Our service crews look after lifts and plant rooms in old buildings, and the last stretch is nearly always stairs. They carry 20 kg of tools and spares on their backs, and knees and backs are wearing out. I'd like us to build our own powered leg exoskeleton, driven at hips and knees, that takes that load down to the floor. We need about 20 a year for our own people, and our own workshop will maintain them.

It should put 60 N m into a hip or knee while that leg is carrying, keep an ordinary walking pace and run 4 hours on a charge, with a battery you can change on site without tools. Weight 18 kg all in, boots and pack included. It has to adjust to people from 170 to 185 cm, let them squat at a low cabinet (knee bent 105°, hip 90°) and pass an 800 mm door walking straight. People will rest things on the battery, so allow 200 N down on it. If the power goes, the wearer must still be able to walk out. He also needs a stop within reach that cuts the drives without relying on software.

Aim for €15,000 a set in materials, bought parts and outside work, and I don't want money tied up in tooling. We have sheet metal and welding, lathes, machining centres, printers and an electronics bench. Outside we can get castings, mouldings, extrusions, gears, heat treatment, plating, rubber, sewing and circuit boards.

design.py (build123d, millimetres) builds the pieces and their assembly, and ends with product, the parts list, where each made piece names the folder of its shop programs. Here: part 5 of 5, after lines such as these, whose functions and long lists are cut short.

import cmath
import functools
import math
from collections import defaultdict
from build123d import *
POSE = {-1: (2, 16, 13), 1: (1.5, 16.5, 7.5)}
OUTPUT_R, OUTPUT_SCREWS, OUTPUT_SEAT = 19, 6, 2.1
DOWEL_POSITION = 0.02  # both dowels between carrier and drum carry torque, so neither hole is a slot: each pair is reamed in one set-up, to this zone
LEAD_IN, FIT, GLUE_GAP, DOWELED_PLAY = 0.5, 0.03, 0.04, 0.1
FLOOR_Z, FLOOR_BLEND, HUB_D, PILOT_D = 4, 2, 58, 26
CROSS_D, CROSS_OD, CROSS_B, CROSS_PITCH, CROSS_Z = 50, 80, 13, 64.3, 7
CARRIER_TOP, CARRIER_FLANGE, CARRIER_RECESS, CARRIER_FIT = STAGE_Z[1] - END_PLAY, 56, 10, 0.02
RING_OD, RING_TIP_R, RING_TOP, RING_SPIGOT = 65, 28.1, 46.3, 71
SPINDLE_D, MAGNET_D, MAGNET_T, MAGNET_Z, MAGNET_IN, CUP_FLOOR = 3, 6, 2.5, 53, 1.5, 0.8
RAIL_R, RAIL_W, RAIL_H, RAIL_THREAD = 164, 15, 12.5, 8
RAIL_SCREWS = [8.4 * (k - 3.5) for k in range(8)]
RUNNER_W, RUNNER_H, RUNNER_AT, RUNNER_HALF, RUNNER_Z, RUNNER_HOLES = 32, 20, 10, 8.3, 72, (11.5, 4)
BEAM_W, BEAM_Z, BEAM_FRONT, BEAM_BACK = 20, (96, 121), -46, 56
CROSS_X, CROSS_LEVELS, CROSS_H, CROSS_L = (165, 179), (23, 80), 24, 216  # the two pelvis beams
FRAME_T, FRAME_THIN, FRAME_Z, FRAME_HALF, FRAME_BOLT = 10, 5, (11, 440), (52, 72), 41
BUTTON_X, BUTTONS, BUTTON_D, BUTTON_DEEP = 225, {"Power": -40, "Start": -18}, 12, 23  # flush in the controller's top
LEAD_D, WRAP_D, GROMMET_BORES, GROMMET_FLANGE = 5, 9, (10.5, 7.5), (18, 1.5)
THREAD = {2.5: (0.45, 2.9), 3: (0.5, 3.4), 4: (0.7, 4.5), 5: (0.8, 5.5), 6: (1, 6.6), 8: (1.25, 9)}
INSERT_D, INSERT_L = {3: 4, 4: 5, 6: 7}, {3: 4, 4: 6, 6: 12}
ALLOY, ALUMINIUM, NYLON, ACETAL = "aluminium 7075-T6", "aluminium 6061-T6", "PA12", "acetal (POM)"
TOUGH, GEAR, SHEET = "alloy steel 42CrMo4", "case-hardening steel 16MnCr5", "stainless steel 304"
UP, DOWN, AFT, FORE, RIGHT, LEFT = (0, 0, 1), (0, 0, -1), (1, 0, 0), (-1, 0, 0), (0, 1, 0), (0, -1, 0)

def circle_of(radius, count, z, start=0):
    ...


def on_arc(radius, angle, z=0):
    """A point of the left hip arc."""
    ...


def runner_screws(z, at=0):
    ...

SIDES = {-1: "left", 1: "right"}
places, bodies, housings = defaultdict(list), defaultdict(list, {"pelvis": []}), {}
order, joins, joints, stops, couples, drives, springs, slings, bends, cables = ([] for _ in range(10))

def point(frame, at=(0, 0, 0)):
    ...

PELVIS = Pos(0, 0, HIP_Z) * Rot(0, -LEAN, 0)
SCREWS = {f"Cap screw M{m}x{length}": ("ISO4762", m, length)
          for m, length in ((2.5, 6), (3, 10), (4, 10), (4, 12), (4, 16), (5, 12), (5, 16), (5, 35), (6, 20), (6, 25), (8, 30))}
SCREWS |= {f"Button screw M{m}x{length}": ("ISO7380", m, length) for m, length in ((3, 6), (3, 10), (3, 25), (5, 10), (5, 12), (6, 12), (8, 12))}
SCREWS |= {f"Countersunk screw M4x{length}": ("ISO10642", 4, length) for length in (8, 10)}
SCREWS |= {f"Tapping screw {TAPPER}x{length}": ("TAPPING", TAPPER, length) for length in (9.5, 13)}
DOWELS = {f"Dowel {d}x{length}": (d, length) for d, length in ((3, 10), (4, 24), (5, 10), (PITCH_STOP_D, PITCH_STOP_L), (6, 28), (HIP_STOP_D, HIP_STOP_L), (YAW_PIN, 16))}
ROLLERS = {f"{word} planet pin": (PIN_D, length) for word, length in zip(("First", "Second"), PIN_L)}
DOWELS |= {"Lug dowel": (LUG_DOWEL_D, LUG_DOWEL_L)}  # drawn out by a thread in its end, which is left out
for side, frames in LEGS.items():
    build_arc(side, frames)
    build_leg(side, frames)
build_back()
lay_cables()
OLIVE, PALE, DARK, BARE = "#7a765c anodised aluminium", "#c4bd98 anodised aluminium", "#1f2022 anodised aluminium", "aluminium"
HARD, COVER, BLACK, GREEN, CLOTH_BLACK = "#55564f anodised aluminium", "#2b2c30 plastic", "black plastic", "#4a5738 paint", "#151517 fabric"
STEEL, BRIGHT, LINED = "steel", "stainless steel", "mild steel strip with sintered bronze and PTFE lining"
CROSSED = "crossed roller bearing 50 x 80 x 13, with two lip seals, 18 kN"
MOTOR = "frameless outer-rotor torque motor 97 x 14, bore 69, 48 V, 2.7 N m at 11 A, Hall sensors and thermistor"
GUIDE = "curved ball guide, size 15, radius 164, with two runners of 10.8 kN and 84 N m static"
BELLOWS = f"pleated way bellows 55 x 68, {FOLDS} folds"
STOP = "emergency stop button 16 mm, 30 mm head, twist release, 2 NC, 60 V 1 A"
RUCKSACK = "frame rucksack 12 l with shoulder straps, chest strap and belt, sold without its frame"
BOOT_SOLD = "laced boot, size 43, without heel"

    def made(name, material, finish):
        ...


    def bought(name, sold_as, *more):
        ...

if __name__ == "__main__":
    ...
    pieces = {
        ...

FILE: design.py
        **made("Abduction lever right", ALLOY, OLIVE),
        **made("Width slide left", ALLOY, PALE),
        **made("Width slide right", ALLOY, PALE),
        **made("Hip pin", TOUGH, "blackened steel"),
        **made("Hip buffer", "rubber PU", "black rubber"),
        **made("Lower spring post", TOUGH, "zinc steel"),
        **made("Upper spring post", TOUGH, "zinc steel"),
        **made("Hip spring", "spring steel", "steel"),
        **made("Pelvis beam", ALLOY, PALE),
        **made("Back frame", ALLOY, PALE),
        **made("Battery tray", "aluminium 5052-H32", DARK),
        **made("Controller case", NYLON, BLACK),
        **made("Controller lid", NYLON, BLACK),
        **made("Main board", "FR4", "green"),
        **made("Battery box", NYLON, GREEN),
        **made("Battery lid", NYLON, GREEN),
        **made("Lumbar block", NYLON, BLACK),
        **made("Lumbar pad", "foam", "black foam"),
        **made("Waist pad", "foam", "black foam"),
        **made("Waist belt", "fabric", CLOTH_BLACK),
        **made("Waist strap", "fabric", "#26262a fabric"),
        **made("Stop grip", NYLON, BLACK),
        **made("Stop collar", NYLON, BLACK),
        **bought("Output bearing outer ring", CROSSED, "bearing steel", STEEL, 157),
        **bought("Output bearing inner ring", CROSSED, "bearing steel", STEEL, 113),
        **bought("Rotor bearing outer ring", "BEARING 6804"),
        **bought("Rotor bearing inner ring", "BEARING 6804"),
        **bought("First needle bearing", "drawn cup needle bearing HK0608, 6 x 10 x 8", "bearing steel", STEEL, 2.1),
        **bought("Second needle bearing", "drawn cup needle bearing HK0609, 6 x 10 x 9", "bearing steel", STEEL, 2.5),
        **bought("Stator stack", MOTOR, "laminated silicon steel", STEEL, 150),
        **bought("Stator winding", MOTOR, "copper, potted", "copper", 118),
        **bought("Rotor ring", MOTOR, "steel ring with neodymium magnets", "nickel", 120),
        **bought("Encoder magnet", f"encoder magnet {MAGNET_D} x {MAGNET_T}, N35H, diametrically magnetised", "neodymium magnet", "nickel", 0.5),
        **bought("Gear seal", f"ORING {RING_OD}x1.5"),
        **bought("Cuff bush", "flanged composite bush 12 x 14 x 7, flange 20", LINED, "tin-plated steel", 3.4),
        **bought("Ankle bush", "flanged composite bush 15 x 17 x 9, flange 23", LINED, "tin-plated steel", 4.8),
        **bought("Roll bush", "flanged composite bush 15 x 17 x 12, flange 23", LINED, "tin-plated steel", 5.9),
        **bought("Hip bush", "flanged composite bush 25 x 28 x 11.5, flange 35", LINED, "tin-plated steel", 14.7),
        **bought("Guide rail", GUIDE, "bearing steel", STEEL, 280),
        **bought("Guide runner", GUIDE, "bearing steel", STEEL, 140),
        **bought("Front bellows", BELLOWS, "fabric", CLOTH_BLACK, 22),
        **bought("Rear bellows", BELLOWS + ", squeezed", "fabric", CLOTH_BLACK, 22),
        **bought("Attitude sensor", "shielded attitude sensor module 15 x 30, with two keyed sockets, 5 V 0.1 W", "FR4", "tin-plated steel", 2),
        **bought("Sensor plug", "keyed wire-to-board connector with latch, 4 poles, 1.25 mm pitch, 1 A", "PA6", "white plastic", 0.2),
        **bought("Heel plug", "keyed and sealed round wire-to-wire connector, 4 poles, 6 mm, 1 A", "PA6", BLACK, 1.5),
        **bought("Heel band", "hook-and-loop cable band 12 x 150", "fabric", CLOTH_BLACK, 1),
        **bought("Thigh slide", "three-bar strap slide 50 mm", "pom", BLACK, 4),
        **bought("Waist slide", "three-bar strap slide 38 mm", "pom", COVER, 3),
        **bought("Waist buckle", "belt buckle for 38 mm webbing, closed", "pom", COVER, 12),
        **bought("Boot sole left", BOOT_SOLD + ", left", "rubber", "#232323 rubber", 170),
        **bought("Boot upper left", BOOT_SOLD + ", left", "leather", "#2e231d leather", 170),
        **bought("Boot laces left", BOOT_SOLD + ", left", "fabric", "#40362f fabric", 8),
        **bought("Insole left", "pressure-sensing insole, size 43, left", "foam", "dark grey foam", 15),
        **bought("Boot sole right", BOOT_SOLD + ", right", "rubber", "#232323 rubber", 170),
        **bought("Boot upper right", BOOT_SOLD + ", right", "leather", "#2e231d leather", 170),
        **bought("Boot laces right", BOOT_SOLD + ", right", "fabric", "#40362f fabric", 8),
        **bought("Insole right", "pressure-sensing insole, size 43, right", "foam", "dark grey foam", 15),
        **bought("Cell pack", "lithium-ion pack 13S2P 18650, 46.8 V 7 Ah, 20 A and 26 A for seconds, with protection board and thermistor", "lithium-ion cells", "blue plastic", 1320),
        **bought("Battery socket", "keyed panel socket, 3 poles, 60 V 45 A", "PA6", BLACK, 12),
        **bought("Battery plug", "keyed cable plug, 3 poles, 60 V 45 A", "PA6", BLACK, 14),
        **bought("Brake resistor", "thick-film brake resistor 10 ohm 150 W, TO-247", "ceramic", BLACK, 4),
        **bought("Power button", "flush stainless button for a 12 mm hole, latching, 60 V 2 A", "stainless steel", BRIGHT, 7),
        **bought("Power button nut", "flush stainless button for a 12 mm hole, latching, 60 V 2 A", "brass", "nickel", 1),
        **bought("Start button", "flush stainless button for a 12 mm hole, momentary, 60 V 2 A", "stainless steel", BRIGHT, 7),
        **bought("Start button nut", "flush stainless button for a 12 mm hole, momentary, 60 V 2 A", "brass", "nickel", 1),
        **bought("Large grommet", f"split grommet for a 14 mm hole and a 4 mm wall, bore {GROMMET_BORES[0]}", "rubber EPDM", "black rubber", 1),
        **bought("Small grommet", f"split grommet for a 14 mm hole and a 4 mm wall, bore {GROMMET_BORES[1]}", "rubber EPDM", "black rubber", 1),
        **bought("Tie for the hip cable", "cable tie 2.5 x 100, nylon, 80 N, round the hip cable", "pa66", BLACK, 0.3),
        **bought("Tie for the hip lead", "cable tie 2.5 x 100, nylon, 80 N, round the hip module's lead", "pa66", BLACK, 0.3),
        **bought("Tie for the knee cable", "cable tie 2.5 x 100, nylon, 80 N, round the knee cable", "pa66", BLACK, 0.3),
        **bought("Tie for the battery cable", "cable tie 2.5 x 100, nylon, 80 N, round the battery cable", "pa66", BLACK, 0.3),
        **bought("Tie for the stop cable", "cable tie 2.5 x 100, nylon, 80 N, round the stop cable", "pa66", BLACK, 0.3),
        **bought("Washer M6", "ISO7089 M6"),
        **bought("Wave washer", "three-wave spring washer 12.2 x 18, 1.4 high when free, 33 N at 0.6", "spring steel", STEEL, 0.2),
        **bought("Thumb screw", "knurled thumb screw M4 x 10, low, head 16 x 3.5", "steel", "blackened steel", 6),
        **{f"Insert M{m}": {"bought": f"INSERT M{m}x{length}"} for m, length in INSERT_L.items()},
        **bought("Inline plug", "keyed wire-to-wire connector, 2 poles, 60 V 30 A", "PA6", "white plastic", 3),
        **bought("Cord plug", "keyed wire-to-wire connector, 4 poles, 60 V 5 A", "PA6", "white plastic", 3),
        **bought("Joint plug", "keyed wire-to-wire connector with latch, 2 x 2 poles, 3 mm pitch, 8.5 A", "PA6", BLACK, 2),
        **bought("Pack bag", RUCKSACK, "fabric", CLOTH_BLACK, 330),
        **bought("Shoulder strap left", RUCKSACK, "fabric", CLOTH_BLACK, 45),
        **bought("Shoulder strap right", RUCKSACK, "fabric", CLOTH_BLACK, 45),
        **bought("Chest strap", RUCKSACK, "fabric", CLOTH_BLACK, 8),
        **bought("Pack belt", RUCKSACK, "fabric", CLOTH_BLACK, 90),
        **bought("Pack strap", RUCKSACK, "fabric", "#d8402c fabric", 12),
        **bought("Chest buckle", RUCKSACK, "pom", "#e0582f plastic", 4),
        **bought("Chest slide", RUCKSACK, "pom", BLACK, 1),
        **bought("Pack belt buckle", RUCKSACK, "pom", BLACK, 12),
        **bought("Pack buckle", RUCKSACK, "pom", "#d8402c plastic", 4),
        **bought("Stop body", STOP, "PA6", "chrome", 12),
        **bought("Stop head", STOP, "PC", "#c8261e plastic", 6),
        **bought("Stop nut", STOP, "PA6", BLACK, 1),
        **{name: {"bought": f"{standard} {'' if standard == 'TAPPING' else 'M'}{m}x{length}", "finish": "blackened steel"} for name, (standard, m, length) in SCREWS.items()},
        **{name: {"bought": f"hardened dowel pin {d} m6 x {length}, steel, ISO {8735 if name == 'Lug dowel' else 8734}", "material": "hardened steel", "finish": STEEL} for name, (d, length) in DOWELS.items()},
        **{name: {"bought": f"cylindrical bearing roller {d} h5 x {length}", "material": "bearing steel", "finish": STEEL} for name, (d, length) in ROLLERS.items()},
    }
    female = lambda m, mouths, way, depth: [{"male": False, "d": m, "pitch": THREAD[m][0], "from": list(p), "to": list(Vector(p) + Vector(way) * depth)} for p in mouths]
    pieces["Guide rail"]["threads"] = female(5, [on_arc(RAIL_R, angle, BEAM_Z[0]) for angle in RAIL_SCREWS], DOWN, RAIL_THREAD)
    pieces["Guide runner"]["threads"] = female(4, runner_screws(RUNNER_Z), UP, 7.5)
    pieces["Thumb screw"]["threads"] = [{"male": True, "d": 4, "pitch": THREAD[4][0], "from": [0, 0, 0], "to": [0, 0, -10]}]
    for word in BUTTONS:
        pieces[f"{word} button"]["threads"] = [{"male": True, "d": BUTTON_D, "pitch": 0.75, "from": [0, 0, 0], "to": [0, 0, 5 - BUTTON_DEEP]}]
        pieces[f"{word} button nut"]["threads"] = [{"male": False, "d": BUTTON_D, "pitch": 0.75, "from": [0, 0, 0], "to": [0, 0, -2]}]
    pieces["Stop nut"]["threads"] = [{"male": False, "d": 16, "pitch": 1, "from": [0, 0, -2], "to": [0, 0, -6]}]
    pieces["Stop body"]["threads"] = [{"male": True, "d": 16, "pitch": 1, "from": [0, 0, 0], "to": [0, 0, -28]}]
    pieces["Button screw M6x12"]["finish"] = BRIGHT

    def doweled(face, pilot_d, dowel_d, z):
        """The drawing's demands on one side of the joint between output carrier and drum."""
        dowels = [point(Pos(), at) for at in circle_of(OUTPUT_R, 2, z, 90)]
        return {"general": "ISO 2768-mK", "datums": [face, [pilot_d / 2, 0, CROSS_Z + 1], dowels[0]],
                "features": [{"at": at, "d": dowel_d, "size": "H7", "position": DOWEL_POSITION} for at in dowels]}

    tolerances = {"Output carrier": doweled([(CROSS_D + CARRIER_FLANGE) / 4, 0, CROSS_Z + CROSS_B], PILOT_D, 5 - FIT, CROSS_Z + 3),
                  **{f"{joint} drum {side}": doweled([(CROSS_D + HUB_D) / 4, 0, CROSS_Z], PILOT_D - DOWELED_PLAY, 5 + FIT, CROSS_Z - 2) for joint in ("Hip", "Knee") for side in SIDES.values()}}

    def stride(lead, trail, hip, knee, back_hip, back_knee, seconds):
        move = {}
        for side, (at_hip, at_knee) in ((lead, (hip, knee)), (trail, (back_hip, back_knee))):
            move |= {f"{SIDES[side]} hip": at_hip - POSE[side][1], f"{SIDES[side]} knee": at_knee - POSE[side][2]}
        return {"move": move, "seconds": seconds}

    show = [stride(-1, 1, 45, 62, 12, 6, 0.6), stride(-1, 1, 36, 8, -10, 14, 0.5), stride(1, -1, 45, 62, 12, 6, 0.6), stride(1, -1, 36, 8, -10, 14, 0.5),
            stride(-1, 1, 88, 100, 12, 6, 1.1), stride(-1, 1, 40, 30, 12, 6, 0.7)]
    show[-1]["move"] |= {"left hip abduction": 14, "left hip rotation": -20, "left ankle pitch": -12, "left ankle roll": 8, "left ankle yaw": 8, "left cuff swivel": 4}
    show[0]["move"] |= {"left ankle pitch": 8}
    show[2]["move"] |= {"right ankle pitch": 10, "left ankle pitch": 0}
    show.append({"move": {name: 0 for step in show for name in step["move"]}, "seconds": 0.9})
    show.append({"move": {"right hip": 25, "right knee": 40, "right hip abduction": 12, "right hip rotation": -18, "right ankle roll": -8, "right ankle yaw": -8}, "seconds": 0.8})
    show.append({"move": {name: 0 for name in show[-1]["move"]}, "seconds": 0.7})

    product = {
        "name": "Powered hip-and-knee exoskeleton", "yearly": 20, "pieces": pieces, "bodies": dict(bodies), "joins": joins,
        "joints": joints, "stops": stops, "couples": couples, "drives": drives, "springs": springs, "slings": slings, "bends": bends, "tolerances": tolerances,
        # Rails: 48 V from the 13S2P pack (20 A fuse), through two transistor switches in series, to four plugs of the main board (8 A fuse each):
        #   7.5 A at most for one drive and 20 A for all; 5 V 1 A from its converter (1 A fuse), which the power button turns on, and 3.3 V for the controller.
        #   Each drive board makes its own gate and logic supply from 48 V.
        # Braking: what the pack won't take goes, from 57.7 V, through a comparator's chopper into the brake resistor on the tray (10 ohm, 330 W at most).
        # Hip motors: drive board in the module, 11 A rated and 32 A peak in a phase; 48 V and CAN by the wrapped cable and the module's plugged lead.
        # Knee motors: the same board; 48 V and CAN by the grey 5 mm cable under the thigh's covers. No motor has a brake.
        # Rotor Hall sensors and thermistor: the white ribbon, to a socket in the cap's port. Joint encoder: the chip in the middle of the drive board.
        # Attitude sensors on thigh and shank, and the insoles: 5 V and CAN by two blue cables and the thin black lead, one after the other. Each ends
        #   in keyed plugs that pass the covers' slots, and the insole's own lead is plugged in on the heel arm.
        # Stop button: two NC contacts on four cores of the black cord, at 3.3 V. Each drops one of the two switches without the controller's help; one
        #   works to plus and one to ground, so that a crushed cord stops the drives too. The controller reads both, and only the start button makes it
        #   close the first switch, charge the drives' capacitors from behind it through a resistor, and close the second.
        "cables": cables, "order": order, "show": show, "balances": True,
        "tools": [{"on": "Back frame-1", "at": point(PELVIS, (CROSS_X[0], 0, FRAME_Z[1])), "payload_kg": 20}],
        "spec": {"grams": 18000, "volts": 48, "watts": 80, "run_hours": 4,
                 "loads": [{"joint": "left hip", "newton_metres": 60}, {"joint": "left knee", "newton_metres": 60}, {"on": "Battery box-1", "newtons": 200, "way": DOWN}]},
    }
